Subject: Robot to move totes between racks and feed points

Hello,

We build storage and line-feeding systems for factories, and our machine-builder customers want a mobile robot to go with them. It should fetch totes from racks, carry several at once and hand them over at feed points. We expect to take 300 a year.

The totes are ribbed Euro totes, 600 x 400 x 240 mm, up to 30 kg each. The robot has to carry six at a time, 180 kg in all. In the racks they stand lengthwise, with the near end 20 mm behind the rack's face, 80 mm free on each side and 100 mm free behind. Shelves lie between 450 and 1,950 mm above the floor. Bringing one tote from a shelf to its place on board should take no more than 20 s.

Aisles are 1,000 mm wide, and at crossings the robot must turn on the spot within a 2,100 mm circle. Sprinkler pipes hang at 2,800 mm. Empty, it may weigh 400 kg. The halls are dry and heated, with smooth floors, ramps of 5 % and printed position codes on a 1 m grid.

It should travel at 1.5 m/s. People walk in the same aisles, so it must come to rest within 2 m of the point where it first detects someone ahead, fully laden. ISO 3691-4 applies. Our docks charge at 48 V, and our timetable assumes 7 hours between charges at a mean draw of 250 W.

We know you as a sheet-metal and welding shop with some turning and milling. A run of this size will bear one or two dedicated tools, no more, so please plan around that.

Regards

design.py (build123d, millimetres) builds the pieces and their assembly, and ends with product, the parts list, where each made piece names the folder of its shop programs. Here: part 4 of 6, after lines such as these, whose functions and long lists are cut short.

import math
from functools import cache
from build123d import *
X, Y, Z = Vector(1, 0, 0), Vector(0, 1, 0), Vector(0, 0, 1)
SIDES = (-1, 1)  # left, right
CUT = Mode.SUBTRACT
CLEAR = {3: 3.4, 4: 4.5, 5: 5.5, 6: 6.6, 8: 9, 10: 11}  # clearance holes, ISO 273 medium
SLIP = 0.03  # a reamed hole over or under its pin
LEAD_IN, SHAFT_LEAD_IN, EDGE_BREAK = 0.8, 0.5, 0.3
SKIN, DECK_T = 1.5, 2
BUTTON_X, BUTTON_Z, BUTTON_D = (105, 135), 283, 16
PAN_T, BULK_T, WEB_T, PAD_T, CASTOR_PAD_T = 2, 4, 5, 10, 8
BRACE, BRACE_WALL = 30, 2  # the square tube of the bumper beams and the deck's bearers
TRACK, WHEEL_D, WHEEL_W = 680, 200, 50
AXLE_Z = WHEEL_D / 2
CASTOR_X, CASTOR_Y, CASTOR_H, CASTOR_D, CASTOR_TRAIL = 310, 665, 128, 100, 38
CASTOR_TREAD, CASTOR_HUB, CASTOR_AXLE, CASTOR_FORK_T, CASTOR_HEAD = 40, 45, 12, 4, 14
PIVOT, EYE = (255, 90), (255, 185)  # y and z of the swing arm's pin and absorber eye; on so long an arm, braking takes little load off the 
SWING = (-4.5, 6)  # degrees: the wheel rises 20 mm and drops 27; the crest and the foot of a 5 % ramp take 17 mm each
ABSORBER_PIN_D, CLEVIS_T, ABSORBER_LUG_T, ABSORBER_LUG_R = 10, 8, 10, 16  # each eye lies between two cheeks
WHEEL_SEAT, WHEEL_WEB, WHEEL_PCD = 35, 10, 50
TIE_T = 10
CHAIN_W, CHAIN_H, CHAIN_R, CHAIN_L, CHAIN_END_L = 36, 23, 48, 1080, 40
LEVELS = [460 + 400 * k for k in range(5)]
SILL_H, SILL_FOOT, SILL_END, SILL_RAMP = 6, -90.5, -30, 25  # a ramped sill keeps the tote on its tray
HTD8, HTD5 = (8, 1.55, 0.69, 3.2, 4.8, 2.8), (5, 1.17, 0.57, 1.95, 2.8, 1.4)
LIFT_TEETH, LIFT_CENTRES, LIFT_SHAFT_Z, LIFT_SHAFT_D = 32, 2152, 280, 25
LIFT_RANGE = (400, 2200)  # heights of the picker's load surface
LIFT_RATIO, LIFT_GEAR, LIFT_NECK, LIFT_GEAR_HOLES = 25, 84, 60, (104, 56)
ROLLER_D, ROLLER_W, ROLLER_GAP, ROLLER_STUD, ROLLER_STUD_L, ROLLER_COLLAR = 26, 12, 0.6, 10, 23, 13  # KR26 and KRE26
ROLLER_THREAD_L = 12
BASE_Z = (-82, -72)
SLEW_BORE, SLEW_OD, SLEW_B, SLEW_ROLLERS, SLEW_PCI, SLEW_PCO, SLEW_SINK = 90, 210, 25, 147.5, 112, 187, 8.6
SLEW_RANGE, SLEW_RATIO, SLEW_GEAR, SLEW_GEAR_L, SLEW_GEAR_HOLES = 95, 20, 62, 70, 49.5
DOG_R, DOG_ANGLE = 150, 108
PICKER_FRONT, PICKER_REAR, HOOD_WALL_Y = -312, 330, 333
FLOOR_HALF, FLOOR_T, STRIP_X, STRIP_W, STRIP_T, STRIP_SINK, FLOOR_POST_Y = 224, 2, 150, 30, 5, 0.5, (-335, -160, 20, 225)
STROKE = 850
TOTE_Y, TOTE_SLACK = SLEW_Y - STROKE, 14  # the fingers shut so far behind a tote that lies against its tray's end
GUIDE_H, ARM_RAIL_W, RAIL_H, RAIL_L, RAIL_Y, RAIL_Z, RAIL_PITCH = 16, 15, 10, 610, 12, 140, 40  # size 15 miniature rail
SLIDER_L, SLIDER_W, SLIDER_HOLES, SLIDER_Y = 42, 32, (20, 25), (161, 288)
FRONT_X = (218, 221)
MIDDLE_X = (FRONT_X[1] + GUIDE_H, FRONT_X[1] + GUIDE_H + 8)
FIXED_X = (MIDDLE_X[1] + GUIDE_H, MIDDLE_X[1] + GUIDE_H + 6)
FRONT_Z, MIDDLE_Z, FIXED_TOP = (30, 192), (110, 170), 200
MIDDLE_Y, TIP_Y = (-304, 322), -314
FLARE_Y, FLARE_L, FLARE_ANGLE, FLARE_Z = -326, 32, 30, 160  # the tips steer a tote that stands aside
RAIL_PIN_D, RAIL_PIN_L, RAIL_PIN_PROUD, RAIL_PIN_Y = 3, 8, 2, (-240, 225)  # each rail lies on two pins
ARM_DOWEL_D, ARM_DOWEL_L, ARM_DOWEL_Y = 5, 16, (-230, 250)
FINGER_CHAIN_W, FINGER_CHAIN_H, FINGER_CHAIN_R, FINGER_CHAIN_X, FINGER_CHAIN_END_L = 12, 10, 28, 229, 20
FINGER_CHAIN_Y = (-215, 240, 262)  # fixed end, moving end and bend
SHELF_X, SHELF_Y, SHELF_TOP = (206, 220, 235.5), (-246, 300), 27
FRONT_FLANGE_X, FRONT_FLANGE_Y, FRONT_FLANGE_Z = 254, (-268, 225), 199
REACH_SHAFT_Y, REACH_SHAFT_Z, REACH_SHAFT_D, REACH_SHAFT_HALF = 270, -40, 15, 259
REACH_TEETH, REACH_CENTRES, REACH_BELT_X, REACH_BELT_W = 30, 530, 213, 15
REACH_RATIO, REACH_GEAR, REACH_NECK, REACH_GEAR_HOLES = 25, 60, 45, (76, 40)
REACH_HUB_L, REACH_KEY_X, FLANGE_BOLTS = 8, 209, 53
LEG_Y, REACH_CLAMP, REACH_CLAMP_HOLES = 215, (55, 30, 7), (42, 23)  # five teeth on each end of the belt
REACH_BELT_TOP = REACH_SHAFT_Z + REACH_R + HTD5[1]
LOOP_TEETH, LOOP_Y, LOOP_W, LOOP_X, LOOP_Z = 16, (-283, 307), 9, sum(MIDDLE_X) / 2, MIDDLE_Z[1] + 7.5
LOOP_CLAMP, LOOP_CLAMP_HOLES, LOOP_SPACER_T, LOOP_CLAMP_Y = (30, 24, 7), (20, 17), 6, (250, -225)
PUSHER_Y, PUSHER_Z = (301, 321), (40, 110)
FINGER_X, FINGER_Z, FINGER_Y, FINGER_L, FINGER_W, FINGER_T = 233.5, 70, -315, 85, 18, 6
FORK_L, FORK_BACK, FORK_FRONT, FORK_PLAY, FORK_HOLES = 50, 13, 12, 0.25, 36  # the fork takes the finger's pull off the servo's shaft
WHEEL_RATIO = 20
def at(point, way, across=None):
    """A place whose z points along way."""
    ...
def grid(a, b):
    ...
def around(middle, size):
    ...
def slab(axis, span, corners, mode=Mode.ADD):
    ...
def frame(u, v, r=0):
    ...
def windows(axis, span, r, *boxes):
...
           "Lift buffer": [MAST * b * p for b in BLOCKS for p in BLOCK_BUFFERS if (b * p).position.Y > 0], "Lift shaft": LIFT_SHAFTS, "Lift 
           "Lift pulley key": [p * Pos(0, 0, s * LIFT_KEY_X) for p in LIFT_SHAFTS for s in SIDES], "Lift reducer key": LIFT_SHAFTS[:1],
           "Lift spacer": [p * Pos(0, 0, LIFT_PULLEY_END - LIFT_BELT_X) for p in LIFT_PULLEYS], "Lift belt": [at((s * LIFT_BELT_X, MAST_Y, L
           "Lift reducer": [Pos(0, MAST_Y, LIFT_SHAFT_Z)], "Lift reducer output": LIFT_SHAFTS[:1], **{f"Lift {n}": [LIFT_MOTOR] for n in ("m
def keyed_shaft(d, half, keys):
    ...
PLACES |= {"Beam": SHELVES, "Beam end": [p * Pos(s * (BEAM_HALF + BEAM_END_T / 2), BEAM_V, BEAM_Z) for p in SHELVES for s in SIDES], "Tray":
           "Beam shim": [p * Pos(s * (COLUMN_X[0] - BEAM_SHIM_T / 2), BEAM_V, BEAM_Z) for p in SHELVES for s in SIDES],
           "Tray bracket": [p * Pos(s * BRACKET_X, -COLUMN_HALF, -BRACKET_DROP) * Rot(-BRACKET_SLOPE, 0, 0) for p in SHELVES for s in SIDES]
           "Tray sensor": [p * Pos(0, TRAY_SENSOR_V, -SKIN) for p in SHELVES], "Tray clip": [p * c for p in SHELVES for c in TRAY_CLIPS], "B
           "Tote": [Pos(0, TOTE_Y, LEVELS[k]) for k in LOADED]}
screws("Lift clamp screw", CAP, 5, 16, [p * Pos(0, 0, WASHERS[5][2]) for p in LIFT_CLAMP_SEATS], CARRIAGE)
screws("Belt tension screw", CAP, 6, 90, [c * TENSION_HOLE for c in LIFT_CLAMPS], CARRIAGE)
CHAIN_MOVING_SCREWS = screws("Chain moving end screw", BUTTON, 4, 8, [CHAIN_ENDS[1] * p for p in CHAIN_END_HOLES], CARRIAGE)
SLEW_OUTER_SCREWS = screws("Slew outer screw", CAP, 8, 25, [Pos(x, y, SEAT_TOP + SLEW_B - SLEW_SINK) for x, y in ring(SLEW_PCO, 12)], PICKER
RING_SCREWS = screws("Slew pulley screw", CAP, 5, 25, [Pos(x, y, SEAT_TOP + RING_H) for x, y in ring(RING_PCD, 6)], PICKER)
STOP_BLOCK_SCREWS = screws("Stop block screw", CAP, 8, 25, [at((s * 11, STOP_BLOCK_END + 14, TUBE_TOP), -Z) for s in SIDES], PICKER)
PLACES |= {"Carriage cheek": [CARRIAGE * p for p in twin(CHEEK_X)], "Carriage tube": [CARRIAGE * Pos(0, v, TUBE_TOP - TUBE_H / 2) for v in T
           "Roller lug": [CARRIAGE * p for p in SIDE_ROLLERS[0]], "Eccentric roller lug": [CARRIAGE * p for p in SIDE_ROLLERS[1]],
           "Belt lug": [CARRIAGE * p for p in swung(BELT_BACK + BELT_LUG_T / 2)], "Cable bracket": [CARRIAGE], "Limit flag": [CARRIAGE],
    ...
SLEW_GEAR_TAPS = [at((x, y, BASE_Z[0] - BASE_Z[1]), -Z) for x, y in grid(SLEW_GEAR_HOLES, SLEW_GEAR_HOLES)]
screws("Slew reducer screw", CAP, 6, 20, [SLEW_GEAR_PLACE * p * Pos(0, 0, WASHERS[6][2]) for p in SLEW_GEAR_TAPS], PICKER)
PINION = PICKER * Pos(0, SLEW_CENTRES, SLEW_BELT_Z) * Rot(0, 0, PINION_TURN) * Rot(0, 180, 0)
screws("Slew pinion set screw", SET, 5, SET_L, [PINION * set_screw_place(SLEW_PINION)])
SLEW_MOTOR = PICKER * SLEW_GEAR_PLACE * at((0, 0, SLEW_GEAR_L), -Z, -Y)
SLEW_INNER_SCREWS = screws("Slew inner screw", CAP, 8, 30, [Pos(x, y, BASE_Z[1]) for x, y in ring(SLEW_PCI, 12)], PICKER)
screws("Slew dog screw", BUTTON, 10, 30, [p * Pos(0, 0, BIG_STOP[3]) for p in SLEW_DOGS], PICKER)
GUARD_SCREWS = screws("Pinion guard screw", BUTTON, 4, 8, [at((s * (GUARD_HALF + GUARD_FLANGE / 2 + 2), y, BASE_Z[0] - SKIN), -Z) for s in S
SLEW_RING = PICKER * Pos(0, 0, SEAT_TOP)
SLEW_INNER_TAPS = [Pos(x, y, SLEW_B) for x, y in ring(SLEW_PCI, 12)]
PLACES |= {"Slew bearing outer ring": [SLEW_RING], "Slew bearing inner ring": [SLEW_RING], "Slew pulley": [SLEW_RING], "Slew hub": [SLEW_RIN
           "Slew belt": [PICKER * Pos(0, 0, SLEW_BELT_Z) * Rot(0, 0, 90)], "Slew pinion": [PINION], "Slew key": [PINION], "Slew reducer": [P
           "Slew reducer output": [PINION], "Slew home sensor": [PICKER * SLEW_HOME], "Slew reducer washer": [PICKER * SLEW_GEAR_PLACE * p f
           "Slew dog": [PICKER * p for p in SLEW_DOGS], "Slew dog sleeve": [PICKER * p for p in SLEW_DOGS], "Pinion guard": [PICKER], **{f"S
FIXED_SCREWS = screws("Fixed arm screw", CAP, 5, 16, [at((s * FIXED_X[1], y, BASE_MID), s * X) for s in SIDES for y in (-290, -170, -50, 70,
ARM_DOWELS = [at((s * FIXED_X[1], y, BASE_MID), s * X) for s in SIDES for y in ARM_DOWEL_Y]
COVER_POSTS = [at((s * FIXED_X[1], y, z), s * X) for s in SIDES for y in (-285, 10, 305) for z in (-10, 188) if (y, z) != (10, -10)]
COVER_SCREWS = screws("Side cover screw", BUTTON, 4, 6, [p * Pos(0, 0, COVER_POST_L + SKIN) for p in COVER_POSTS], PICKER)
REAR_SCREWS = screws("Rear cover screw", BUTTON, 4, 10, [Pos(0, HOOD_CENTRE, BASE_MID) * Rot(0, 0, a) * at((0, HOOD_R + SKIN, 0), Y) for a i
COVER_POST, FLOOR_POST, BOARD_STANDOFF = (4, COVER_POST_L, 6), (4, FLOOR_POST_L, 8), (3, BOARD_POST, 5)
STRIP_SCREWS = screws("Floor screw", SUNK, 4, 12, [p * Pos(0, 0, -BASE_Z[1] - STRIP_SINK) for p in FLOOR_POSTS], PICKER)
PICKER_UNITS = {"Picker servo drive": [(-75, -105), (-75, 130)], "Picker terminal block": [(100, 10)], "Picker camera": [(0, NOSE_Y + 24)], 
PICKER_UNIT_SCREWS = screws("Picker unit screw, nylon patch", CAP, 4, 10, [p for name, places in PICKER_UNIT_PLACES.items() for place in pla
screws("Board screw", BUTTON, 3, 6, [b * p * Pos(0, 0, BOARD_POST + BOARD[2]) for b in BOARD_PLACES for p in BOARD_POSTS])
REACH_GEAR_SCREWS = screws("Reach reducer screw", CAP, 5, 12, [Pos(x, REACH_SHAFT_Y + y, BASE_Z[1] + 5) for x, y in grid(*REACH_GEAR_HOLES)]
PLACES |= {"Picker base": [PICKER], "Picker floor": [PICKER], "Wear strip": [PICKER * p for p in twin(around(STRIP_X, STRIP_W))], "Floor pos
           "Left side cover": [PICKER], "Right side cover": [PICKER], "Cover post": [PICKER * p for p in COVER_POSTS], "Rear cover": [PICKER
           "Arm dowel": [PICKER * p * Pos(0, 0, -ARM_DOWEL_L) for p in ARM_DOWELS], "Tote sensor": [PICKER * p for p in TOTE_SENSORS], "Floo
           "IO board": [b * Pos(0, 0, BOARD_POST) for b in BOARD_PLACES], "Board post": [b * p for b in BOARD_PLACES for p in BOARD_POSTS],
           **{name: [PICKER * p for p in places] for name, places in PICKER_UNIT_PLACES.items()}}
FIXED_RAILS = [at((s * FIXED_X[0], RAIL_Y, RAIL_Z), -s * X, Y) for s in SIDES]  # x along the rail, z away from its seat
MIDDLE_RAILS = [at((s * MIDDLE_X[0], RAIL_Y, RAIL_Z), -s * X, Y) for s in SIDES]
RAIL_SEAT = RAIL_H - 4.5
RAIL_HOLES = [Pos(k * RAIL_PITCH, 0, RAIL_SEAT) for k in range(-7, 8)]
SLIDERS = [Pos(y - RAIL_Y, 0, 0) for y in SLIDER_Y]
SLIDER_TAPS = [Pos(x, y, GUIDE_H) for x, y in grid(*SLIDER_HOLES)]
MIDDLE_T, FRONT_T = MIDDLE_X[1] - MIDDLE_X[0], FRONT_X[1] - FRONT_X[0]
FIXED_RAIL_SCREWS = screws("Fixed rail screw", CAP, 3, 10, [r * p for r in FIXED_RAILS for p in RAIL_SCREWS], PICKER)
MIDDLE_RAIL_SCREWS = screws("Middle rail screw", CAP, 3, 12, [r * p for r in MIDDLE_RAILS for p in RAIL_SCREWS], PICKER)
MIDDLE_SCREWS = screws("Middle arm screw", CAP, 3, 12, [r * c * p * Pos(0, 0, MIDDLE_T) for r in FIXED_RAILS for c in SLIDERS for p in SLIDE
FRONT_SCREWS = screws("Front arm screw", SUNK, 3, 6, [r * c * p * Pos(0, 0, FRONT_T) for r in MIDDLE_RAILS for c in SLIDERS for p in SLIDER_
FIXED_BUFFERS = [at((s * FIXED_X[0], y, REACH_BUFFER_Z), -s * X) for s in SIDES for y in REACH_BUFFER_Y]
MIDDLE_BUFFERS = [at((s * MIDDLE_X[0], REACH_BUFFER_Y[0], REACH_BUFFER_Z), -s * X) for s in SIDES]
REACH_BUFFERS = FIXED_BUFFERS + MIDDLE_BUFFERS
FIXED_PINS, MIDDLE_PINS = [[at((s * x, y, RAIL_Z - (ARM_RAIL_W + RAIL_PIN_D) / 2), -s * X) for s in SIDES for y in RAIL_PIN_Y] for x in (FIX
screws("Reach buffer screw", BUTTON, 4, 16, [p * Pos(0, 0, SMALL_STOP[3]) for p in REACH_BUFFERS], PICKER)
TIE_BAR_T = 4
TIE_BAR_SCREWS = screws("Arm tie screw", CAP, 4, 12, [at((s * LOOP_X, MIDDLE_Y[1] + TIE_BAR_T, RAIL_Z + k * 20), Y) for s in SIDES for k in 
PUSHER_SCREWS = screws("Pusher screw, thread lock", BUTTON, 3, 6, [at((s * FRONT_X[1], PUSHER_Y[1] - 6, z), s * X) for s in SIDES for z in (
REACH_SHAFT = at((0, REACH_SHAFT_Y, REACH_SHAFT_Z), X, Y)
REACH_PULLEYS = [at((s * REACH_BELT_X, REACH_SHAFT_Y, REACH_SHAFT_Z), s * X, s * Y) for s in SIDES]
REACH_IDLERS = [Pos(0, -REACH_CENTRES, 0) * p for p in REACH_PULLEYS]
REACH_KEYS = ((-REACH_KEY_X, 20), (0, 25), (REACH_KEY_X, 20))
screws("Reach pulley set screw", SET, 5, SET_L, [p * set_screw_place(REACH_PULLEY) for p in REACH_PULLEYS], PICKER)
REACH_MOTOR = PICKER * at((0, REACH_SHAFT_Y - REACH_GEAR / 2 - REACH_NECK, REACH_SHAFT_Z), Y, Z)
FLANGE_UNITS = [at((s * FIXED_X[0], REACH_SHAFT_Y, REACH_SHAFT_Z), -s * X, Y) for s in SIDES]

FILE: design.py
FLANGE_HOLES = [Pos(s * FLANGE_BOLTS / 2, 0, 6) for s in SIDES]
FLANGE_SCREWS = screws("Flange bearing screw", CAP, 6, 12, [u * p for u in FLANGE_UNITS for p in FLANGE_HOLES], PICKER)
INSERT_SET_SCREW = at((REACH_SHAFT_D / 2 + 4, 0, 15.5), X)
screws("Flange bearing set screw", SET, 3, 4, [u * INSERT_SET_SCREW for u in FLANGE_UNITS], PICKER)
IDLER_L, LOOP_IDLER_L, LOOP_THROW, LOOP_IDLER_HEAD = 22, 15, 0.8, 2  # the loop is tensioned by turning its idlers' eccentric sleeves
IDLER_POST_D, IDLER_POST_L = 20, FIXED_X[0] - REACH_BELT_X - IDLER_L / 2
screws("Reach idler screw", CAP, 8, 30, [p * at((0, 0, -IDLER_L / 2), -Z) for p in REACH_IDLERS], PICKER)
screws("Idler post screw", BUTTON, 8, 16, [p * Pos(0, 0, FIXED_X[1] - REACH_BELT_X) for p in REACH_IDLERS], PICKER)
ANGLE_T = 3
REACH_CLAMPS = [Pos(s * REACH_BELT_X, LEG_Y, REACH_BELT_TOP) * Rot(0, 0, 90) for s in SIDES]
REACH_CLAMP_SCREWS = screws("Reach clamp screw", CAP, 3, 10, [c * Pos(x, y, ANGLE_T) for c in REACH_CLAMPS for x, y in grid(*REACH_CLAMP_HOLES)], PICKER)
ANGLE_SCREWS = screws("Clamp angle screw, thread lock", CAP, 4, 10, [at((s * (MIDDLE_X[0] - ANGLE_T), LEG_Y + k * 9, 14), -s * X) for s in SIDES for k in SIDES], PICKER)
REACH_HOME = at((FIXED_X[0], LEG_Y, 60), -X, -Z)
REACH_HOME_SCREWS = screws("Reach home sensor screw", CAP, 3, 12, [REACH_HOME * p for p in FLAT_SENSOR_HOLES], PICKER)

LOOP_IDLERS = [Pos(s * LOOP_X, y, LOOP_Z) * Rot(0, 0, 90) for s in SIDES for y in LOOP_Y]
LOOP_IDLER_SCREWS = screws("Loop idler screw", CAP, 4, 25, [p * Pos(-LOOP_THROW, 0, LOOP_IDLER_L / 2 + LOOP_IDLER_HEAD) for p in LOOP_IDLERS], PICKER)
# The loop's inner run is clamped to the front arm and its outer run to the fixed arm, so the front arm goes twice as far as the middle one.
FRONT_CLAMPS = [at((s * (FRONT_X[1] + LOOP_SPACER_T), LOOP_CLAMP_Y[0], LOOP_Z), -s * X, Y) for s in SIDES]
FIXED_CLAMPS = [at((s * (FIXED_X[0] - LOOP_SPACER_T), LOOP_CLAMP_Y[1], LOOP_Z), s * X, Y) for s in SIDES]
FRONT_CLAMP_SCREWS = screws("Front clamp screw", SUNK, 3, 16, [c * Pos(x, y, LOOP_SPACER_T + FRONT_T) for c in FRONT_CLAMPS for x, y in grid(*LOOP_CLAMP_HOLES)], PICKER)
FIXED_CLAMP_SCREWS = screws("Fixed clamp screw", BUTTON, 3, 16, [c * Pos(x, y, LOOP_SPACER_T + 6) for c in FIXED_CLAMPS for x, y in grid(*LOOP_CLAMP_HOLES)], PICKER)

FINGERS = [at((s * FINGER_X, FINGER_Y, FINGER_Z), -Y, Z) for s in SIDES]  # x along the finger, z toward the arm's tip
FORKS, FORK_W = [at(f.position, X, Z) for f in FINGERS], 2 * (FINGER_X - FRONT_X[1])
FORK_TAPS = [at((x, -7, s * FORK_W / 2), s * Z) for s in SIDES for x in around(0, FORK_HOLES)]
FORK_SCREWS = screws("Finger fork screw", SUNK, 4, 10, [f * p * Pos(0, 0, FRONT_T) for f, taps in zip(FORKS, (FORK_TAPS[2:], FORK_TAPS[:2])) for p in taps], PICKER)
SERVOS, SERVO_L = [f * Pos(0, 0, -FORK_BACK) for f in FINGERS], 35.2
SERVO_TAPS = [at((x, s * FORK_W / 2, -20), s * Y) for s in SIDES for x in (-4, 25)]
SERVO_SCREWS = screws("Finger servo screw", SUNK, 3, 6, [f * p * Pos(0, 0, FRONT_T) for f, taps in zip(SERVOS, (SERVO_TAPS[:2], SERVO_TAPS[2:])) for p in taps], PICKER)

# Each finger's lead runs in a small energy chain from a shelf on the floor to the front arm.
FINGER_CHAIN_Z = [SHELF_TOP + FINGER_CHAIN_H / 2 + k * 2 * FINGER_CHAIN_R for k in range(2)]
FINGER_CHAINS = [Pos(s * FINGER_CHAIN_X, FINGER_CHAIN_Y[0], SHELF_TOP) for s in SIDES]
FINGER_CHAIN_ENDS = [at((s * FRONT_X[1], FINGER_CHAIN_Y[1], FINGER_CHAIN_Z[1]), s * X, Z) for s in SIDES]
FINGER_CHAIN_TAPS = [at((0, y, 0), -Z) for y in around(0, 10)]
SHELF_SCREWS = screws("Finger chain screw", BUTTON, 3, 5, [c * p * Pos(0, 0, FLOOR_T) for c in FINGER_CHAINS for p in FINGER_CHAIN_TAPS], PICKER)

CHAIN_ARM_SCREWS = screws("Finger chain end screw", SUNK, 3, 6, [c * p * Pos(0, 0, FRONT_T) for c in FINGER_CHAIN_ENDS for p in FINGER_CHAIN_TAPS], PICKER)
ARM_CLIPS = [at((s * FRONT_X[1], y, FINGER_CHAIN_Z[1]), s * X, Y) for s in SIDES for y in (-160, -20, 120)]

PLACES |= {name: [PICKER * p for p in places] for name, places in {
    "Fixed arm": twin(FIXED_X), "Middle arm": twin(MIDDLE_X), "Left front arm": HERE, "Right front arm": HERE, "Arm tie": HERE, "Pusher": HERE,
    "Arm rail": FIXED_RAILS + MIDDLE_RAILS, "Arm rail carriage": [r * c for r in FIXED_RAILS + MIDDLE_RAILS for c in SLIDERS], "Reach buffer": REACH_BUFFERS, "Reach buffer sleeve": REACH_BUFFERS,
    "Reach shaft": [REACH_SHAFT], "Reach pulley": REACH_PULLEYS, "Reach pulley key": [REACH_SHAFT * Pos(0, 0, s * REACH_KEY_X) for s in SIDES], "Reach reducer key": [REACH_SHAFT],
    "Reach reducer": [Pos(0, REACH_SHAFT_Y, REACH_SHAFT_Z)], "Reach reducer output": [REACH_SHAFT], "Flange bearing housing": FLANGE_UNITS, "Flange bearing insert": FLANGE_UNITS,
    "Reach idler wheel": REACH_IDLERS, "Reach idler sleeve": [p * Pos(0, 0, -IDLER_L / 2) for p in REACH_IDLERS], "Idler post": [p * Pos(0, 0, IDLER_L / 2) for p in REACH_IDLERS],
    "Reach belt": [at((s * REACH_BELT_X, REACH_SHAFT_Y, REACH_SHAFT_Z), -X, -Y) for s in SIDES],
    "Reach belt clamp": REACH_CLAMPS, "Clamp angle": [Pos(0, 2 * LEG_Y, 0) * Rot(0, 0, 180), Pos()], "Reach home sensor": [REACH_HOME],
    "Sensor nut": [at((0, -DOG_R, BASE_Z[0]), -Z)], "Rail pin": [p * Pos(0, 0, RAIL_PIN_PROUD - RAIL_PIN_L) for p in FIXED_PINS + MIDDLE_PINS],
    "Chain shelf": swung(sum(SHELF_Y) / 2), "Finger chain": FINGER_CHAINS, "Finger chain end": FINGER_CHAIN_ENDS, "Arm clip": ARM_CLIPS,
    "Loop idler wheel": LOOP_IDLERS, "Loop idler sleeve": [p * Pos(0, 0, -LOOP_IDLER_L / 2) for p in LOOP_IDLERS], "Loop belt": LOOP_IDLERS[::2],
    "Loop clamp": FRONT_CLAMPS + FIXED_CLAMPS, "Loop spacer": FRONT_CLAMPS + FIXED_CLAMPS, "Finger": FINGERS, "Finger fork": FORKS, "Finger servo": SERVOS, "Finger servo output": SERVOS}.items()}
PLACES |= {f"Reach {n}": [REACH_MOTOR] for n in ("motor", "rotor", "brake", "encoder")}


@cache
def make_fixed_arm():
    with BuildPart() as arm:
        slab(X, FIXED_X, frame((PICKER_FRONT, PICKER_REAR), (BASE_Z[0], FIXED_TOP), 4))
        windows(X, FIXED_X, 15, ((-230, -20), (-55, 118)), ((15, 185), (-55, 118)), ((245, 310), (10, 118)))
        holes(right(FIXED_SCREWS), CLEAR[5], 6)
        holes(right(FIXED_RAIL_SCREWS), 3, 20)
        holes(right(FIXED_BUFFERS), 4, 6)
        holes(right(COVER_POSTS), 4, 6)
        holes(right(ARM_DOWELS), ARM_DOWEL_D - SLIP, 6)  # reamed through arm and base, once both arms are set parallel
        holes(right(FIXED_PINS), RAIL_PIN_D - SLIP, 6)
        holes(right(FLANGE_SCREWS), 6, 12)
        holes(right(FIXED_CLAMP_SCREWS), CLEAR[3], 6)
        holes(REACH_HOME_SCREWS, 3, 13)
        slots(X, FIXED_X, [(REACH_SHAFT_Y - REACH_CENTRES, REACH_SHAFT_Z)], 16.4, 8.4)  # the idler slides to tension its belt
    return arm.part


@cache
def make_middle_arm():
    (y0, y1), (z0, z1), leg = MIDDLE_Y, MIDDLE_Z, around(LEG_Y, 40)
    with BuildPart() as arm:
        slab(X, MIDDLE_X, [(y0, z0, 4), (leg[0], z0, 20), (leg[0], 2, 4), (leg[1], 2, 4), (leg[1], z0, 20), (y1, z0, 2), (y1, z1, 2), (y0, z1, 4)])
        holes(right(MIDDLE_SCREWS), CLEAR[3], MIDDLE_T)
        holes(right(MIDDLE_RAIL_SCREWS), 3, 20)
        holes(right(MIDDLE_PINS), RAIL_PIN_D - SLIP, MIDDLE_T)
        holes(right(ANGLE_SCREWS) + right(MIDDLE_BUFFERS), 4, 20)
        holes(right(LOOP_IDLER_SCREWS), 4, 28)
        holes(right(TIE_BAR_SCREWS), 4, 14.5)
    return arm.part


@cache
def make_right_front_arm():
    """All screws on the side toward the tote are sunk."""
    x, a, small = FRONT_X[0], math.radians(FLARE_ANGLE), right(FRONT_SCREWS) + right(FRONT_CLAMP_SCREWS) + right(SERVO_SCREWS) + right(CHAIN_ARM_SCREWS)
    with BuildPart() as arm:
        slab(X, FRONT_X, [(TIP_Y, FRONT_Z[0], 4), (PUSHER_Y[1], FRONT_Z[0], 4), (PUSHER_Y[1], FRONT_Z[1], 4), (TIP_Y, FRONT_Z[1])])
        folded(Y, FRONT_FLANGE_Y, [(FRONT_FLANGE_X, FRONT_FLANGE_Z), (x, FRONT_FLANGE_Z), (x, FRONT_Z[0])], FRONT_T)  # the flange keeps the arm from splaying
        folded(Z, (FLARE_Z, FRONT_Z[1]), [(x, TIP_Y), (x, FLARE_Y), (x + FLARE_L * math.sin(a), FLARE_Y - FLARE_L * math.cos(a))], FRONT_T)
        holes(small + right(PUSHER_SCREWS), CLEAR[3], FRONT_T)
        countersinks(small, 3)
        holes(right(FORK_SCREWS), CLEAR[4], FRONT_T)
        countersinks(right(FORK_SCREWS), 4)
    return arm.part


@cache
def make_left_front_arm():
    with BuildPart() as arm:
        add(mirror(make_right_front_arm(), Plane.YZ, Mode.PRIVATE))
    return arm.part


@cache
def make_chain_shelf():
    """It has the chain's holes at both ends, and so fits either side."""
    (foot, wall, edge), under = SHELF_X, SHELF_TOP - FLOOR_T
    with BuildPart() as shelf:
        folded(Y, SHELF_Y, [(foot, -STRIP_T), (wall, -STRIP_T), (wall, under), (edge, under)], FLOOR_T)
        holes(right(SHELF_SCREWS) + local(swung(sum(SHELF_Y) / 2)[0], SHELF_SCREWS[:2]), CLEAR[3], FLOOR_T)
    return shelf.part


@cache
def make_finger_chain_end(width, height):  # the links between the two ends are drawn as one strand among the cables
    """Its foot lies on z = 0, and the chain runs along y."""
    with BuildPart() as end:
        block(around(0, width), around(0, FINGER_CHAIN_END_L), (0, height))
        block(around(0, width - 4), around(0, FINGER_CHAIN_END_L), (3.5, height), CUT)
        holes(FINGER_CHAIN_TAPS, 3, 3.5)
    return end.part


@cache
def make_arm_tie():
    with BuildPart() as tie:
        slab(Y, (MIDDLE_Y[1], MIDDLE_Y[1] + TIE_BAR_T), frame(around(0, 2 * MIDDLE_X[1] + 4), around(RAIL_Z, 56), 4))
        holes(TIE_BAR_SCREWS, CLEAR[4], TIE_BAR_T)
    return tie.part


@cache
def make_pusher():
    x, (y0, y1) = FRONT_X[0], PUSHER_Y
    with BuildPart() as pusher:
        folded(Z, PUSHER_Z, [(-x, y1), (-x, y0), (x, y0), (x, y1)], FRONT_T)
        holes(PUSHER_SCREWS, 3, 6)
    return pusher.part


def rail_section(span, play, mode):
    w, n = ARM_RAIL_W / 2 + play, 6.3 + play
    half = [(w, 0), (w, 4.5), (n, 5.8), (n, 6.8), (w, 8), (w, RAIL_H + play)]
    slab(X, span, half + [(-y, z) for y, z in half[::-1]], mode)


@cache
def make_arm_rail():
    with BuildPart() as rail:
        rail_section(around(0, RAIL_L), 0, Mode.ADD)
        holes(RAIL_HOLES, 3.5, RAIL_SEAT)
        rods(RAIL_HOLES, 6, (0, RAIL_H), CUT)
    return rail.part


@cache
def make_arm_rail_carriage():
    with BuildPart() as carriage:
        block(around(0, 27), around(0, SLIDER_W), (4, GUIDE_H))
        block(around(0, SLIDER_L), around(0, SLIDER_W - 1), (4, GUIDE_H - 0.6))  # end caps with wipers
        rail_section(around(0, SLIDER_L), 0.1, CUT)
        holes(SLIDER_TAPS, 3, 4.6)
    return carriage.part


@cache
def make_reach_shaft():
    return keyed_shaft(REACH_SHAFT_D, REACH_SHAFT_HALF, REACH_KEYS)


@cache
def make_flange_bearing_housing():
    with BuildPart() as housing:
        slots(Z, (0, 6), [(0, 0)], 67, 20, mode=Mode.ADD)
        rods(HERE, 40, (0, 13))
        rods(HERE, 22.1, (0, 13), CUT)
        rods(HERE, 30.1, (2.9, 11.1), CUT)
        holes(FLANGE_HOLES, 7, 6)
    return housing.part


@cache
def make_flange_bearing_insert():
    with BuildPart() as insert:
        turned((REACH_SHAFT_D / 2, 2), (11, 2), (11, 3), (15, 3), (15, 11), (11, 11), (11, 18), (REACH_SHAFT_D / 2, 18))
        holes([INSERT_SET_SCREW], 3, 5)
    return insert.part


@cache
def make_idler_post():
    return make_sleeve(8, IDLER_POST_D, IDLER_POST_L, EDGE_BREAK)


@cache
def make_reach_belt_clamp():
    return belt_clamp(HTD5, REACH_BELT_W, REACH_CLAMP, REACH_CLAMP_HOLES, 3, HTD5[1] + HTD5[2])


LOOP_CLAMP_DEPTH = round(LOOP_X - FRONT_X[1] - LOOP_SPACER_T - LOOP_TEETH * HTD5[0] / math.tau + HTD5[2], 2)


@cache
def make_loop_clamp():
    return belt_clamp(HTD5, LOOP_W, LOOP_CLAMP, LOOP_CLAMP_HOLES, 3, LOOP_CLAMP_DEPTH)


@cache
def make_loop_spacer():
    with BuildPart() as spacer:
        slab(Z, (0, LOOP_SPACER_T), frame(around(0, LOOP_CLAMP[0]), around(0, LOOP_CLAMP[1]), 2))
        holes([Pos(x, y, LOOP_SPACER_T) for x, y in grid(*LOOP_CLAMP_HOLES)], CLEAR[3], LOOP_SPACER_T)
    return spacer.part


@cache
def make_clamp_angle():
    with BuildPart() as angle:
        folded(Y, around(LEG_Y, REACH_CLAMP[0] + 4), [(REACH_BELT_X - 17, REACH_BELT_TOP), (MIDDLE_X[0], REACH_BELT_TOP), (MIDDLE_X[0], 24)], ANGLE_T)
        holes(right(REACH_CLAMP_SCREWS), CLEAR[3], ANGLE_T)
        holes(right(ANGLE_SCREWS), CLEAR[4], ANGLE_T)
    return angle.part


FINGER_SHAFT_D, FINGER_FLAT, FINGER_SLIP = 6, 2, 0.1
FORK_GAP = FINGER_T + 2 * FORK_PLAY
FORK_SLOT = ((FORK_L / 4 - FINGER_W / 4, FINGER_T / 2), FORK_L / 2 + FINGER_W / 2 + FORK_GAP + 1)  # middle and length


@cache
def make_finger_fork():
    """x points up, y to the arm's tip. It is tapped on both sides, and so fits either arm."""
    with BuildPart() as fork:
        slab(Z, around(0, FORK_W), frame(around(0, FORK_L), (-FORK_BACK, FORK_FRONT), 1))
        slots(Z, around(0, FORK_W), FORK_SLOT[:1], FORK_SLOT[1], FORK_GAP)
        holes([at((0, -FORK_BACK, 0), -Y)], FINGER_SHAFT_D + 1, FORK_BACK + FORK_FRONT)
        holes(FORK_TAPS, 4, 10)
    return fork.part


@cache
def make_finger():
    with BuildPart() as finger:
        with BuildSketch():
            with Locations((FINGER_L / 2 - FINGER_W / 4, 0)):
                SlotOverall(FINGER_L + FINGER_W / 2, FINGER_W)
            Circle(FINGER_SHAFT_D / 2 + FINGER_SLIP, mode=CUT)
            with Locations((FINGER_FLAT + FINGER_SLIP + 1, 0)):
                Rectangle(2, FINGER_SHAFT_D)  # the flat that drives it
        extrude(amount=FINGER_T)
    return finger.part


@cache
def make_finger_servo():
    with BuildPart() as case:
        slab(Z, (-SERVO_L, -1.2), frame((-12, 33), around(0, FORK_W), 2))
        rods(HERE, 12, (-1.2, -0.2))
        turned((0, 0), (3.05, 0), (3.05, -3), (8.1, -3), (8.1, -9.1), (0, -9.1), mode=CUT)
        holes(SERVO_TAPS, 3, 4)
    return case.part


@cache
def make_finger_servo_output():
    r, tip = FINGER_SHAFT_D / 2, FORK_BACK + FINGER_T + 2
    with BuildPart() as shaft:
        turned((0, tip), (r - 0.3, tip), (r, tip - 0.3), (r, -3.1), (8, -3.1), (8, -9), (0, -9))
        block((FINGER_FLAT, r), (-r, r), (FORK_BACK - 2, tip), CUT)
    return shaft.part

# ---------------------------------------------------------------- aids for the product's lists

def every(*names):
    return [f"{name}-{k + 1}" for name in names for k in range(len(PLACES[name]))]


def share(i, n, *names):
    """The i-th of n equal shares of the copies of each piece."""
    return [c for name in names for k, c in enumerate(every(name)) if k * n // len(PLACES[name]) == i]


def place_of(copy):
    name, number = copy.rsplit("-", 1)
    return PLACES[name][int(number) - 1]


def spot(place, x=0, y=0, z=0):
    return [round(c, 3) for c in (place * Pos(x, y, z)).position]


def heading(place):
    return [round(c, 4) + 0 for c in Plane(place).z_dir]


def made(material, finish, *names):
    return {name: {"folder": name.lower().replace(" ", "_"), "material": material, "finish": finish} for name in names}


def bought(description, material, finish, grams, threads=None):
    """One standard part or unit; grams and threads are listed by piece."""
    return {name: {"bought": description, "material": material, "finish": finish, "grams": g, **({"threads": threads[name]} if name in (threads or {}) else {})} for name, g in grams.items()}


def tapped(places, d, span):
    return [thread(p, d, span) for p in places]


def post(name, size, grams):
    return bought(f"hexagon standoff M{size[0]} x {size[1]:g}, male and female", "steel", "zinc steel", {name: grams}, {name: standoff_threads(*size)})


def rubber_stop(name, size, rubber, sleeve, compound="rubber"):
    description = f"{compound} bush {size[0]} x {size[2]} x {size[3]}, bonded to a steel inner sleeve"
    return bought(description, "rubber", "black rubber", {name: rubber}) | bought(description, "steel", "zinc steel", {f"{name} sleeve": sleeve})


def connector(name, size, description, grams, form="straight"):
    d, mount, mount_l = size[:3]
    return bought(f"panel socket M{d}, {description}", "brass", "nickel", {f"{name} socket": grams[0]},
                  {f"{name} socket": [thread(Pos(), mount, (0, -mount_l), True), thread(Pos(), d, (SOCKET_FLANGE, SOCKET_FLANGE + COUPLING_L), True, 1)]}) \
        | bought(f"cable plug M{d}, {form}, {description}", "pa6", "black plastic", {f"{name} plug": grams[1]}, {f"{name} plug": [thread(Pos(), d, (SOCKET_FLANGE + 1, SOCKET_FLANGE + COUPLING_L), False, 1)]})


def joined(how, many, few):
    """Joins each of many copies to its one of a few."""
    return [[a, few[k * len(few) // len(many)], how] for k, a in enumerate(many)]


def crossed(how, these, those):
    return [[a, b, how] for a in these for b in those]


def hinge(name, on, place, **more):
    return {"name": name, "type": "hinge", "on": on, "moves": name, "at": spot(place), "axis": heading(place), **more}


def slide(name, on, place, travel, **more):
    return {"name": name, "type": "slide", "on": on, "moves": name, "at": spot(place), "axis": heading(place), "range": list(travel), **more}


def put(copies, way=Z, travel=100):
    return [{"put": [copies] if isinstance(copies, str) else copies, "from": list(way), "travel": travel}]


def put_by(copies, *moves):
    return [{"put": [copies] if isinstance(copies, str) else copies, "path": [list(m) for m in moves]}]


def along_axis(copies, travel=None, sign=1):
    """Puts copies on along their own z, those that point one way in one step."""
    steps = {}
    for copy in copies:
        name = copy.rsplit("-", 1)[0]
        steps.setdefault((name, tuple(sign * c + 0 for c in heading(place_of(copy))), travel or SCREWS[name][2] + 2), []).append(copy)
    return [{"put": alike, "from": list(way), "travel": far} for (name, way, far), alike in steps.items()]


def fasten(*names):
    return along_axis(every(*names))


def wound(*names):
    return [{"put": [copy], "in_place": "wound"} for copy in every(*names)]


def group(name, *steps):
    return [{"group": name, "steps": [step for some in steps for step in some]}]


# ---------------------------------------------------------------- pieces

ORANGE, WHITE, BLACK, GREY, DARK = "#e2590b paint", "#f2f3f5 paint", "#1d1d22 paint", "#b9bcc0 paint", "#3a3c40 paint"
STEEL, SHEET, PLATE, FOLDING = "mild steel S235", "steel DC01", "aluminium 6061-T6", "aluminium 5052-H32"
FRAME = ("Floor pan", "Inner web", "Outer web", "Bulkhead", "Castor bridge", "Wheel bridge", "Drive seat", "Floor rail", "Absorber wall", "Absorber lug",
         "Wheel guard", "Bumper beam", "Bumper strut", "Middle bearer", "Deck bearer", "Scanner plate")
FOOT = ("Foot plate", "Foot cheek", "Foot gusset")
CARRIAGE_FRAME = ("Carriage cheek", "Carriage tube", "Slew seat", "Roller lug", "Eccentric roller lug", "Belt lug", "Cable bracket", "Limit flag", "Buffer pad", "Cable pan")
DRIVE_UNIT = ("Drive motor", "Drive rotor", "Drive brake", "Drive encoder", "Hub reducer", "Hub reducer output")
LIFT_UNIT = ("Lift motor", "Lift rotor", "Lift brake", "Lift encoder", "Lift reducer", "Lift reducer output")
SLEW_UNIT = ("Slew motor", "Slew rotor", "Slew brake", "Slew encoder", "Slew reducer", "Slew reducer output")
REACH_UNIT = ("Reach motor", "Reach rotor", "Reach brake", "Reach encoder", "Reach reducer", "Reach reducer output")
M12 = [thread(Pos(), 12, (-0.5, 5 - BARREL_L), True)]
ROLLER_THREAD = [thread(Pos(), ROLLER_STUD, (-ROLLER_STUD_L, ROLLER_THREAD_L - ROLLER_STUD_L), True, 1)]
PUSH_BUTTONS = ("Start button", "Reset button")
RELEASE_SWITCH = "key-operated rotary cam switch 24 V 16 A, 3 positions 1-0-2, spring return to 0 from both sides, key comes out at 0, 3 changeover poles and 1 NC"
CASTOR_UNIT = f"heavy pressed steel swivel castor, wheel {CASTOR_D} x {CASTOR_TREAD} of polyurethane on aluminium with ball bearings, {CASTOR_H} high, 350 kg"
BUTTON_THREAD = [thread(Pos(), BUTTON_D, (0, -16), True, 1)]

PIECES = {
    **made(STEEL, DARK, *FRAME, *FOOT, *CARRIAGE_FRAME, "Scanner riser"),
    **made("structural steel S355", DARK, "Swing arm", "Swing hub", "Swing cheek"),
    **made(STEEL, "zinc steel", "Pin keeper", "Battery strap", "Arm tie", "Clamp angle", "Slew stop block", "Idler post"),
    **made("steel C45", "steel", "Swing pin", "Guide track"), **made("hardened shaft steel", "steel", "Lift shaft", "Reach shaft"),
    **made(SHEET, ORANGE, "Tray end skirt", "Picker end skirt", "Left stop housing", "Right stop housing", "Stop base"),
    **made(SHEET, BLACK, "Band", "Band cap", "Top hood"),
    **made(STEEL, WHITE, "Beam", "Beam end"), **made(SHEET, WHITE, "Tray"), **made(SHEET, "#8d9094 paint", "Tray bracket"),
    **made("aluminium 6063-T6", WHITE, "Left column", "Right column"), **made("aluminium 6063-T6", "aluminium", "Chain guide"), **made(PLATE, WHITE, "Top tie"),
    **made(PLATE, "aluminium", "Bearing block", "Lift spacer", "Lift belt clamp", "Lift belt tensioner", "Slew pulley", "Slew hub", "Picker base", "Fixed arm", "Middle arm", "Finger fork", "Reach belt clamp", "Loop clamp", "Loop spacer"),
    **made(FOLDING, "aluminium", "Electrical panel", "Pinion guard"), **made(FOLDING, GREY, "Tray deck", "Lift guard", "Pulley cap", "Picker floor", "Chain shelf"),
    **made(FOLDING, ORANGE, "Side skirt", "Switch skirt", "Shoulder top", "Shoulder cheek", "Picker deck", "Left side cover", "Right side cover", "Rear cover", "Rear lid", "Left front arm", "Right front arm", "Pusher"),
    **made("stainless steel 304", "stainless steel", "Finger", "Beam shim"), **made("acetal (POM)", "black plastic", "Wear strip"), **made("FR4", "green plastic", "IO board"),

    **bought(f"servo gearmotor 48 V 400 W 1.27 N m 3000 rpm with brake 1.3 N m, encoder and planetary reducer {WHEEL_RATIO}:1, wheel hub type", "steel", "black paint",
             dict(zip(DRIVE_UNIT, (950, 350, 450, 120, 1700, 1500))), {"Hub reducer output": tapped(WHEEL_HOLES, 8, (-WHEEL_WEB, -WHEEL_WEB - 14))}),
    **bought(f"servo gearmotor 48 V 750 W 2.39 N m 3000 rpm with brake 4.5 N m, absolute encoder and right-angle planetary reducer {LIFT_RATIO}:1, hollow shaft", "steel", "black paint",
             dict(zip(LIFT_UNIT, (2000, 750, 800, 160, 3600, 900)))),
    **bought(f"servo gearmotor 48 V 200 W 0.64 N m 3000 rpm with brake 1.3 N m, absolute encoder and planetary reducer {SLEW_RATIO}:1", "steel", "black paint",
             dict(zip(SLEW_UNIT, (700, 250, 450, 120, 850, 380))), {"Slew reducer": tapped(SLEW_GEAR_TAPS, 6, (-PAD_T, -22))}),
    **bought(f"servo gearmotor 48 V 200 W 0.64 N m 3000 rpm with brake 1.3 N m, encoder and right-angle planetary reducer {REACH_RATIO}:1, hollow shaft", "steel", "black paint",
             dict(zip(REACH_UNIT, (700, 250, 450, 120, 1300, 300)))),
    **bought("bus servo 24 V 12 W 1.2 N m, geared, with magnetic encoder", "aluminium", "black paint", {"Finger servo": 62, "Finger servo output": 10}, {"Finger servo": tapped(SERVO_TAPS, 3, (0, -4))}),
    **bought("drive wheel 200 x 50, polyurethane on a cast iron centre, 450 kg", "cast iron", "dark grey paint", {"Drive wheel": 2300}),
    **bought("drive wheel 200 x 50, polyurethane on a cast iron centre, 450 kg", "rubber", "#7a2a1c plastic", {"Drive tyre": 520}),
    **bought(CASTOR_UNIT, "zinc steel", "zinc steel", {"Castor plate": 345, "Castor fork": 445}),
    **bought(CASTOR_UNIT, "rubber", "grey plastic", {"Castor wheel": 400}),
    **bought("coil-over shock absorber with a threaded preload collar, eyes 160 apart when extended, 20 stroke, spring 7 x 43, 60 N/mm, free length 123", "steel", "black paint",
             {"Absorber body": 260, "Absorber rod": 150, "Absorber spring": 360}),
    **bought(f"shoulder screw ISO 7379 {ABSORBER_PIN_D} x {ABSORBER_PIN_L}, M8", "steel", "blackened steel", {"Absorber pin": 42}, {"Absorber pin": [thread(Pos(), 8, (0, -ABSORBER_PIN_THREAD), True)]}),
    **bought("flanged bush 20 x 24 x 20, sintered bronze", "bronze", "bronze", {"Swing bush": 26}),
    **bought("crossed roller bearing 90 x 210 x 25, bolted rings, sealed", "steel", "steel", {"Slew bearing outer ring": 2900, "Slew bearing inner ring": 2000},
             {"Slew bearing inner ring": tapped(SLEW_INNER_TAPS, 8, (0, -SLEW_B))}),
    **{name: {"bought": "BEARING 6005"} for name in ("Lift bearing outer ring", "Lift bearing inner ring")},
    **bought("flange bearing unit, oval, bore 15, with set screw", "steel", "zinc steel", {"Flange bearing housing": 55, "Flange bearing insert": 35},
             {"Flange bearing insert": [thread(INSERT_SET_SCREW, 3, (-0.5, -4))]}),
    **bought("track roller KR26, needle bearing, sealed, stud M10x1", "steel", "steel", {"Roller stud": 32, "Roller ring": 30}, {"Roller stud": ROLLER_THREAD}),
    **bought("track roller KRE26 with eccentric collar, needle bearing, sealed, stud M10x1", "steel", "steel", {"Eccentric roller stud": 36, "Eccentric roller ring": 30}, {"Eccentric roller stud": ROLLER_THREAD}),
    "Roller nut": {"bought": "ISO4035 M10x1"}, "Sensor nut": {"bought": "ISO4035 M12x1"}, "Swing stop nut": {"bought": "ISO4032 M10"}, "Foot dowel": {"bought": "ISO2338 8x20"},
    "Slew reducer washer": {"bought": "ISO7089 M6"}, "Lift clamp washer": {"bought": "ISO7089 M5"}, "Roller washer": {"bought": "ISO7089 M10"},
    "Absorber pin washer": {"bought": "ISO7089 M8"}, "Absorber pin nut": {"bought": "ISO7040 M8"},
    "Arm dowel": {"bought": f"ISO2338 {ARM_DOWEL_D}x{ARM_DOWEL_L}"}, "Rail pin": {"bought": f"ISO2338 {RAIL_PIN_D}x{RAIL_PIN_L}"},
    **bought(f"profile rail and carriage miniature 15, standard, {RAIL_L} long, 4.61 kN", "steel", "steel", {"Arm rail": 640, "Arm rail carriage": 59}, {"Arm rail carriage": tapped(SLIDER_TAPS, 3, (0, -4.6))}),
    **{name: piece for name, pulley, grams in (("Lift pulley", LIFT_PULLEY, 480), ("Reach pulley", REACH_PULLEY, 95), ("Slew pinion", SLEW_PINION, 105))
       for piece in bought(f"timing pulley HTD {pulley[0][0]}M, {pulley[1]} teeth, flanged, bore {pulley[6]} with keyway", "aluminium", "aluminium", {name: grams}, {name: set_screw_thread(pulley)}).values()},
    **bought("toothed idler HTD 5M, 30 teeth, on two ball bearings, bore 8", "aluminium", "aluminium", {"Reach idler wheel": 80, "Reach idler sleeve": 25}),
    **bought("toothed idler HTD 5M, 16 teeth, on two ball bearings, eccentric sleeve with bore 4", "aluminium", "aluminium", {"Loop idler wheel": 12, "Loop idler sleeve": 4}),
    **bought("timing belt HTD 8M, 30 wide, polyurethane with steel cords, from the roll, 4560 long", "rubber", "#eeeeec plastic", {"Lift belt": 900}),
    **bought("timing belt HTD 5M, 15 wide, polyurethane with steel cords, endless, 1250 long", "rubber", "black rubber", {"Slew belt": 90}),
    **bought("timing belt HTD 5M, 15 wide, from the roll, 1210 long", "rubber", "black rubber", {"Reach belt": 72}),
    **bought("timing belt HTD 5M, 9 wide, endless, 1260 long", "rubber", "black rubber", {"Loop belt": 45}),
    **{name: piece for name, shaft, length in (("Lift pulley key", LIFT_SHAFT_D, LIFT_KEYS[0][1]), ("Lift reducer key", LIFT_SHAFT_D, LIFT_KEYS[1][1]), ("Slew key", SLEW_PINION[6], 16),
                                               ("Reach pulley key", REACH_SHAFT_D, REACH_KEYS[0][1]), ("Reach reducer key", REACH_SHAFT_D, REACH_KEYS[1][1]))
       for piece in bought(f"key DIN 6885 form A, {KEYS[shaft][0]} x {KEYS[shaft][1]} x {length}", "steel", "steel", {name: round(KEYS[shaft][0] * KEYS[shaft][1] * length / 135)}).values()},
    **{name: piece for name, size in (("Stop cable bush", STOP_BUSH), ("Floor cable bush", FLOOR_BUSH), ("Tube cable bush", TUBE_BUSH), ("Bumper cable bush", BUMPER_BUSH))
       for piece in bought(f"push-in cable grommet for a hole of {size[0]}, wall {size[1]}", "rubber", "black rubber", {name: 1}).values()},
    **bought(f"flush push-in cable bush for a hole of {LEAD_BUSH[1]}", "rubber", "black rubber", {"Lead bush": 1}),
    **bought("self-adhesive cable clip for leads of 3 to 4", "pa6", "black plastic", dict.fromkeys(("Tray clip", "Beam clip", "Arm clip"), 1)),
    **connector("Chain", M12_PLUG, "keyed, 63 V 16 A", (24, 34), "angled"), **connector("Sensor", M8_PLUG, "keyed, 3 poles", (7, 6)),
    **bought(f"energy chain {CHAIN_W} x {CHAIN_H} outside, bend radius {CHAIN_R}, {CHAIN_L} long, with its fixed end bracket", "pa6", "black plastic", {"Lift chain": 16}),  # the drawn bracket's mass; the links add 0.4 kg
    **bought(f"end bracket with strain relief for an energy chain {CHAIN_W} x {CHAIN_H}", "pa6", "black plastic", {"Chain moving end": 16}),
    **bought(f"energy chain {FINGER_CHAIN_W} x {FINGER_CHAIN_H} outside, bend radius {FINGER_CHAIN_R}, 570 long, with its fixed end bracket", "pa6", "black plastic", {"Finger chain": 2},  # the drawn bracket's mass; the links add 40 g
             {"Finger chain": tapped(FINGER_CHAIN_TAPS, 3, (0, -3.5))}),
    **bought(f"side-mounting end bracket with strain relief for an energy chain {FINGER_CHAIN_W} x {FINGER_CHAIN_H}", "pa6", "black plastic", {"Finger chain end": 3},
             {"Finger chain end": tapped(FINGER_CHAIN_TAPS, 3, (0, -3.5))}),
    **bought("self-adhesive foam tape 30 x 4.5", "foam", "black rubber", {"Battery pad": 6}),
    **post("Deck post", DECK_POST, 42), **post("Stop post", BOX_POST, 24), **post("Floor post", FLOOR_POST, 21), **post("Cover post", COVER_POST, 2), **post("Board post", BOARD_STANDOFF, 2),
    **bought("polyurethane buffer 25 x 40, 95 Shore A, stud M6", "rubber", "black rubber", {"Lift buffer": 32}, {"Lift buffer": [thread(Pos(), LIFT_BUFFER[2], (0, -LIFT_BUFFER[3]), True)]}),
    **rubber_stop("Swing stop", SWING_STOP, 11, 36, "polyurethane"), **rubber_stop("Slew dog", BIG_STOP, 4, 11), **rubber_stop("Reach buffer", SMALL_STOP, 1, 2),

    **bought("lithium iron phosphate battery 48 V 50 Ah, 60 A, with protection board, thermistor and two handles", "steel", "#2b4f8f paint", {"Battery": 26000}),
    **bought("servo drive 48 V, 25 A, 75 A peak, CANopen, safe torque off, brake output, dynamic brake", "aluminium", "black paint", {"Servo drive": 450}),
    **bought("servo drive 48 V, 8 A, 24 A peak, CANopen, safe torque off, brake output", "aluminium", "black paint", {"Picker servo drive": 220}),
    **bought("robot controller 12 V 25 W with inertial sensor, Wi-Fi, Ethernet and CAN", "aluminium", "dark grey paint", {"Controller": 1100}),
    **bought("safety controller 24 V, 12 two-channel inputs, speed and ramp monitor for two encoders, CAN, 4 timed safe outputs", "pa6", "yellow plastic", {"Safety relay": 300}),
    **bought("DC-DC converter 48 V to 24 V, 240 W", "aluminium", "aluminium", {"Converter 24 V": 520}),
    **bought("DC-DC converter 48 V to 12 V, 60 W", "aluminium", "aluminium", {"Converter 12 V": 140}),
    **bought("contactor 48 V DC 100 A with precharge and a mirror contact, coil 24 V", "pa6", "black plastic", {"Contactor": 430}),
    **bought("rotary battery isolator switch 48 V 100 A, panel mounting, detents at on and off, takes a padlock", "pa6", "black plastic", {"Isolator": 240}, {"Isolator": tapped(ISOLATOR_HOLES, 4, (-WEB_T, -WEB_T - 9))}),
    **bought("rotary battery isolator switch 48 V 100 A, panel mounting, detents at on and off, takes a padlock", "pa6", "red plastic", {"Isolator knob": 20}),
    **bought(RELEASE_SWITCH, "pa6", "black plastic", {"Brake release switch": 130}, {"Brake release switch": tapped(RELEASE_HOLES, 4, (-SKIN, -SKIN - 9))}),
    **bought(RELEASE_SWITCH, "brass", "nickel", {"Brake release key": 30}),
    **bought("standby battery 24 V 2.5 Ah, lithium, with charger, protection board, thermistor and a 3 A fuse", "abs", "#2b4f8f plastic", {"Standby battery": 450}),
    **bought("power distributor 58 V 100 A with plus and minus bus bars and four ways, fuses 3 x 25 A and 15 A", "pa6", "black plastic", {"Power distributor": 210}),

    **bought("relay 60 V DC 40 A with a 40 A fuse, normally open, coil 24 V", "pa6", "black plastic", {"Charge relay": 90}),
    **bought("sensor junction box 24 V, five inputs on one trunk lead", "pa6", "black plastic", {"Sensor box": 70}),
    **bought("terminal block 60 V 20 A with keyed plugs", "pa6", "grey plastic", {"Picker terminal block": 50}),
    **bought("fuse holder with fuse 63 A 58 V", "pa6", "black plastic", {"Fuse holder": 90}),
    **bought("fuse block 58 V with a minus bus and two ways, blade fuses 10 A and 3 A", "pa6", "black plastic", {"Fuse block": 80}),
    **bought("charging socket 60 V 30 A, two contacts and a pilot contact", "pa6", "#5a2a14 plastic", {"Charging socket": 210}, {"Charging socket": tapped(SOCKET_HOLES, 4, (-SKIN, -SKIN - 8))}),
    **bought("safety laser scanner 24 V 4 W, 270 degrees, 3 m, switched warning and protective fields, Ethernet", "pc", "black plastic", {"Scanner": 260}, {"Scanner": tapped(SCANNER_HOLES, 4, (-SCANNER_BRACKET_T, -SCANNER_BRACKET_T - 7))}),
    **bought("safety ultrasonic sensor head, two transducers, 2.5 m", "pa6", "#d8d2cc plastic", {"Ultrasonic sensor": 30}, {"Ultrasonic sensor": tapped(SONAR_HOLES, 3, (-SKIN, -SKIN - 6))}),
    **bought("evaluation unit for safety ultrasonic sensors 24 V 3 W, two safe outputs", "aluminium", "yellow paint", {"Ultrasonic monitor": 160}),
    **bought("floor code camera 24 V 5 W with ring light", "aluminium", "black paint", {"Floor camera": 380}, {"Floor camera": tapped(FLOOR_CAMERA_HOLES, 4, (-PAN_T, -PAN_T - 8))}),
    **bought("code camera 24 V 3 W, CAN", "aluminium", "black paint", {"Picker camera": 90}),
    **bought("laser distance sensor 24 V 1 W, analogue output 0 to 10 V", "abs", "black plastic", {"Distance sensor": 40}),
    **bought("photoelectric sensor 24 V, flat, self-adhesive", "abs", "black plastic", {"Tray sensor": 18, "Tote sensor": 18}),
    **bought("inductive sensor M12x1, 35 long, 24 V, PNP, 4 mm on all metals", "brass", "nickel", {"Slew home sensor": 18}, {"Slew home sensor": M12}),
    **bought("flat inductive sensor 40 x 26 x 12, 24 V, PNP, 6 mm on all metals", "pa6", "black plastic", dict.fromkeys(("Lift limit sensor", "Reach home sensor"), 25)),
    **bought("Wi-Fi puck antenna 2.4 and 5 GHz, stud M12x1", "abs", "black plastic", {"Antenna": 40}, {"Antenna": [thread(Pos(), 12, (0, -TIE_T), True)]}),
    **bought("safety edge switch 24 V on an aluminium rail, 20 x 45, 690 long", "rubber", "black rubber", {"Bumper strip": 420}, {"Bumper strip": tapped(BUMPER_HOLES, 4, (-BRACE_WALL, -BRACE_WALL - 8))}),
    **bought("LED strip lamp 24 V 2 W, self-adhesive, 170 long", "pc", "#4a1c10 plastic", {"End lamp": 30}),
    **bought("LED strip lamp 24 V 3 W, self-adhesive, 300 long", "pc", "#c9ced6 plastic", {"Top lamp": 50}),
    **bought("push button 16 mm, 1 NO, 24 V", "stainless steel", "stainless steel", dict.fromkeys(PUSH_BUTTONS, 14), dict.fromkeys(PUSH_BUTTONS, BUTTON_THREAD)),
    **bought("panel nut M16x1", "brass", "nickel", {"Button nut": 4}, {"Button nut": [thread(Pos(), BUTTON_D, (0, 5), False, 1)]}),
    **bought("emergency stop switch for a 22 mm hole, mushroom head 40, 2 NC, 24 V", "pa6", "black plastic", {"Emergency stop body": 14, "Emergency stop nut": 4, "Emergency stop contacts": 28},
             {"Emergency stop body": [thread(Pos(), 22, (-13, -0.5), True, 1.5)], "Emergency stop nut": [thread(Pos(), 22, (-SKIN - 6, -SKIN), False, 1.5)]}),
    **bought("emergency stop switch for a 22 mm hole, mushroom head 40, 2 NC, 24 V", "pa6", "#8e1512 plastic", {"Emergency stop head": 14}),
    "Tote": {"bought": "Euro tote 600 x 400 x 240", "material": "pp", "finish": "#9c2f92 plastic", "grams": 2300, "prop": True},
    **{name: {"bought": f"{standard} M{d}x{length}"} for name, (standard, d, length) in SCREWS.items()},
}

# ---------------------------------------------------------------- bodies and joints

HANDS = ("left", "right")
MIDDLE_PIECES = ("Middle arm", "Middle arm screw", "Middle rail screw", "Arm tie", "Arm tie screw", "Clamp angle", "Clamp angle screw, thread lock", "Reach belt clamp", "Reach clamp screw",
                 "Loop idler sleeve", "Loop idler screw", "Loop belt")
FRONT_PIECES = ("Left front arm", "Right front arm", "Front arm screw", "Pusher", "Pusher screw, thread lock", "Front clamp screw", "Finger fork", "Finger fork screw", "Finger servo", "Finger servo screw",
                "Finger chain end", "Finger chain end screw", "Arm clip")
BUFFER_PIECES = ("Reach buffer", "Reach buffer sleeve", "Reach buffer screw")
PICKER_PIECES = ("Slew bearing inner ring", "Slew hub", "Slew inner screw", "Slew belt", "Slew reducer", "Slew motor", "Slew brake", "Slew encoder", "Slew reducer screw", "Slew reducer washer",
                 "Slew dog", "Slew dog sleeve", "Slew dog screw", "Slew home sensor", "Pinion guard", "Pinion guard screw",
                 "Arm dowel", "Tote sensor", "Floor cable bush", "Chain shelf", "Finger chain", "Finger chain screw", "Reach home sensor screw",
                 "Picker base", "Picker floor", "Wear strip", "Floor post", "Floor screw", "Left side cover", "Right side cover", "Cover post", "Side cover screw", "Rear cover", "Rear lid", "Rear cover screw",
                 *PICKER_UNITS, "Picker unit screw, nylon patch", "Fixed arm", "Fixed arm screw", "Fixed rail screw", "Reach reducer", "Reach motor", "Reach brake", "Reach encoder", "Reach reducer screw",
                 "Flange bearing housing", "Flange bearing screw", "Reach idler sleeve", "Idler post", "Reach idler screw", "Idler post screw", "Reach belt", "Reach home sensor", "Sensor nut", "Fixed clamp screw")
SHAFT_PIECES = ("Lift shaft", "Lift pulley", "Lift pulley key", "Lift pulley set screw", "Lift spacer")
RINGS = every("Roller ring", "Eccentric roller ring")

BODIES = {
    "chassis": every("Floor pan"),
    **{name: copies for i, hand in enumerate(HANDS) for name, copies in {
        f"{hand} swing arm": share(i, 2, "Swing arm", "Swing hub", "Swing cheek", "Swing bush", "Hub reducer", "Hub reducer screw", "Drive motor", "Drive brake", "Drive encoder")
        + share(2 * i, 4, "Absorber pin", "Absorber pin washer", "Absorber pin nut"),
        f"{hand} wheel": share(i, 2, "Hub reducer output", "Drive wheel", "Drive tyre", "Wheel screw, thread lock"),
        f"{hand} wheel rotor": share(i, 2, "Drive rotor"),
        f"{hand} absorber": share(i, 2, "Absorber body", "Absorber spring"),
        f"{hand} absorber rod": share(i, 2, "Absorber rod"),
        f"{hand} stop button": share(i, 2, "Emergency stop head"),
        f"{hand} reach idler": share(i, 2, "Reach idler wheel"),
        f"{hand} finger": share(i, 2, "Finger", "Finger servo output")}.items()},
    **{f"castor {n} {k + 1}": [f"Castor {n}-{k + 1}"] for k in range(len(CASTORS)) for n in ("fork", "wheel")},
    "isolator": every("Isolator knob"),
    "brake release": every("Brake release key"),
    "lift shaft": share(0, 2, *SHAFT_PIECES) + every("Lift bearing inner ring")[::2] + every("Lift reducer output", "Lift reducer key"),
    "top shaft": share(1, 2, *SHAFT_PIECES) + every("Lift bearing inner ring")[1::2],
    "lift rotor": every("Lift rotor"),
    "lift": every(*CARRIAGE_FRAME, "Roller stud", "Eccentric roller stud", "Roller washer", "Roller nut", "Lift belt clamp", "Lift belt tensioner", "Lift clamp washer", "Lift clamp screw", "Belt tension screw",
                  "Slew bearing outer ring", "Slew outer screw", "Slew pulley", "Slew pulley screw", "Slew stop block", "Stop block screw", "Tube cable bush", "Chain moving end", "Chain moving end screw"),
    **{f"roller {k + 1}": [copy] for k, copy in enumerate(RINGS)},
    "slew": every(*PICKER_PIECES) + share(1, 2, "IO board", "Board post", "Board screw", "Loop clamp", "Loop spacer") + share(0, 2, "Arm rail", "Rail pin")
    + share(0, 3, *BUFFER_PIECES) + share(1, 3, *BUFFER_PIECES),
    "slew pinion": every("Slew pinion", "Slew key", "Slew pinion set screw", "Slew reducer output"),
    "slew rotor": every("Slew rotor"),
    "reach shaft": every("Reach shaft", "Reach pulley", "Reach pulley key", "Reach pulley set screw", "Reach reducer key", "Reach reducer output", "Flange bearing insert", "Flange bearing set screw"),
    "reach rotor": every("Reach rotor"),
    "reach": every(*MIDDLE_PIECES) + share(0, 2, "Arm rail carriage") + share(1, 2, "Arm rail", "Rail pin") + share(2, 3, *BUFFER_PIECES),
    **{f"loop idler {k + 1}": [copy] for k, copy in enumerate(every("Loop idler wheel"))},
    "front arms": every(*FRONT_PIECES) + share(1, 2, "Arm rail carriage") + share(0, 2, "Loop clamp", "Loop spacer"),
    "tote": every("Tote")[:1],
}

LIFT_TRAVEL = [z - LEVELS[0] for z in LIFT_RANGE]
REACH_WAY = PICKER * at((0, SLIDER_Y[0], RAIL_Z), -Y)
JOINTS = [
    *[joint for i, (hand, s) in enumerate(zip(HANDS, SIDES)) for joint in (
        hinge(f"{hand} swing arm", "chassis", at((s * TRACK / 2, *PIVOT), X), range=list(SWING)),
        hinge(f"{hand} wheel", f"{hand} swing arm", at((s * TRACK / 2, 0, AXLE_Z), X)),
        hinge(f"{hand} wheel rotor", f"{hand} swing arm", at(DRIVE_MOTORS[i].position, X)),
        hinge(f"{hand} absorber", "chassis", at(ABSORBERS[i].position, X), range=[-2, 2]),
        slide(f"{hand} absorber rod", f"{hand} absorber", ABSORBERS[i] * Pos(0, 0, 80), (-10, 10)),
        slide(f"{hand} stop button", "chassis", MAST * STOPS[i] * at((0, 0, 10), -Z), (0, 5), holds_by=share(i, 2, "Emergency stop head", "Emergency stop body")))],
    *[joint for k, castor in enumerate(CASTORS) for joint in (hinge(f"castor fork {k + 1}", "chassis", castor), hinge(f"castor wheel {k + 1}", f"castor fork {k + 1}", PLACES["Castor wheel"][k]))],
    hinge("isolator", "chassis", ISOLATOR, range=[0, 90], holds_by=every("Isolator knob", "Isolator")),
    hinge("brake release", "chassis", RELEASE, range=[-60, 60], holds_by=every("Brake release key", "Brake release switch")),
    slide("lift", "chassis", CARRIAGE, LIFT_TRAVEL),
    hinge("lift shaft", "chassis", LIFT_SHAFTS[0]), hinge("top shaft", "chassis", LIFT_SHAFTS[1]), hinge("lift rotor", "chassis", LIFT_MOTOR),
    *[hinge(f"roller {k + 1}", "lift", place_of(copy) * Pos(0, 0, ROLLER_GAP + ROLLER_W / 2)) for k, copy in enumerate(RINGS)],
    hinge("slew", "lift", SLEW_RING * Pos(0, 0, SLEW_B / 2), range=[-SLEW_RANGE, SLEW_RANGE]),
    hinge("slew pinion", "slew", at(PINION.position, Z)), hinge("slew rotor", "slew", SLEW_MOTOR),
    slide("reach", "slew", REACH_WAY, (0, STROKE / 2)), slide("front arms", "reach", REACH_WAY, (0, STROKE / 2)),
    hinge("reach shaft", "slew", PICKER * REACH_SHAFT), hinge("reach rotor", "slew", REACH_MOTOR),
    *[hinge(f"{hand} reach idler", "slew", PICKER * at(idler.position, X)) for hand, idler in zip(HANDS, REACH_IDLERS)],
    *[hinge(f"loop idler {k + 1}", "reach", PICKER * idler) for k, idler in enumerate(LOOP_IDLERS)],
    *[hinge(f"{hand} finger", "front arms", PICKER * at(finger.position, -s * Y), range=[0, 90]) for hand, s, finger in zip(HANDS, SIDES, FINGERS)],
    slide("tote", "slew", at((0, TOTE_Y, LEVELS[0]), Y), (0, STROKE - TOTE_SLACK), loose=True, after={"lift": SILL_H}),  # a free tote, which the fingers draw over the sill onto the picker; it is no part of the picker
]

LIFT_LEAD, REACH_LEAD = LIFT_TEETH * HTD8[0], REACH_TEETH * HTD5[0]  # belt travel in one turn of the shaft
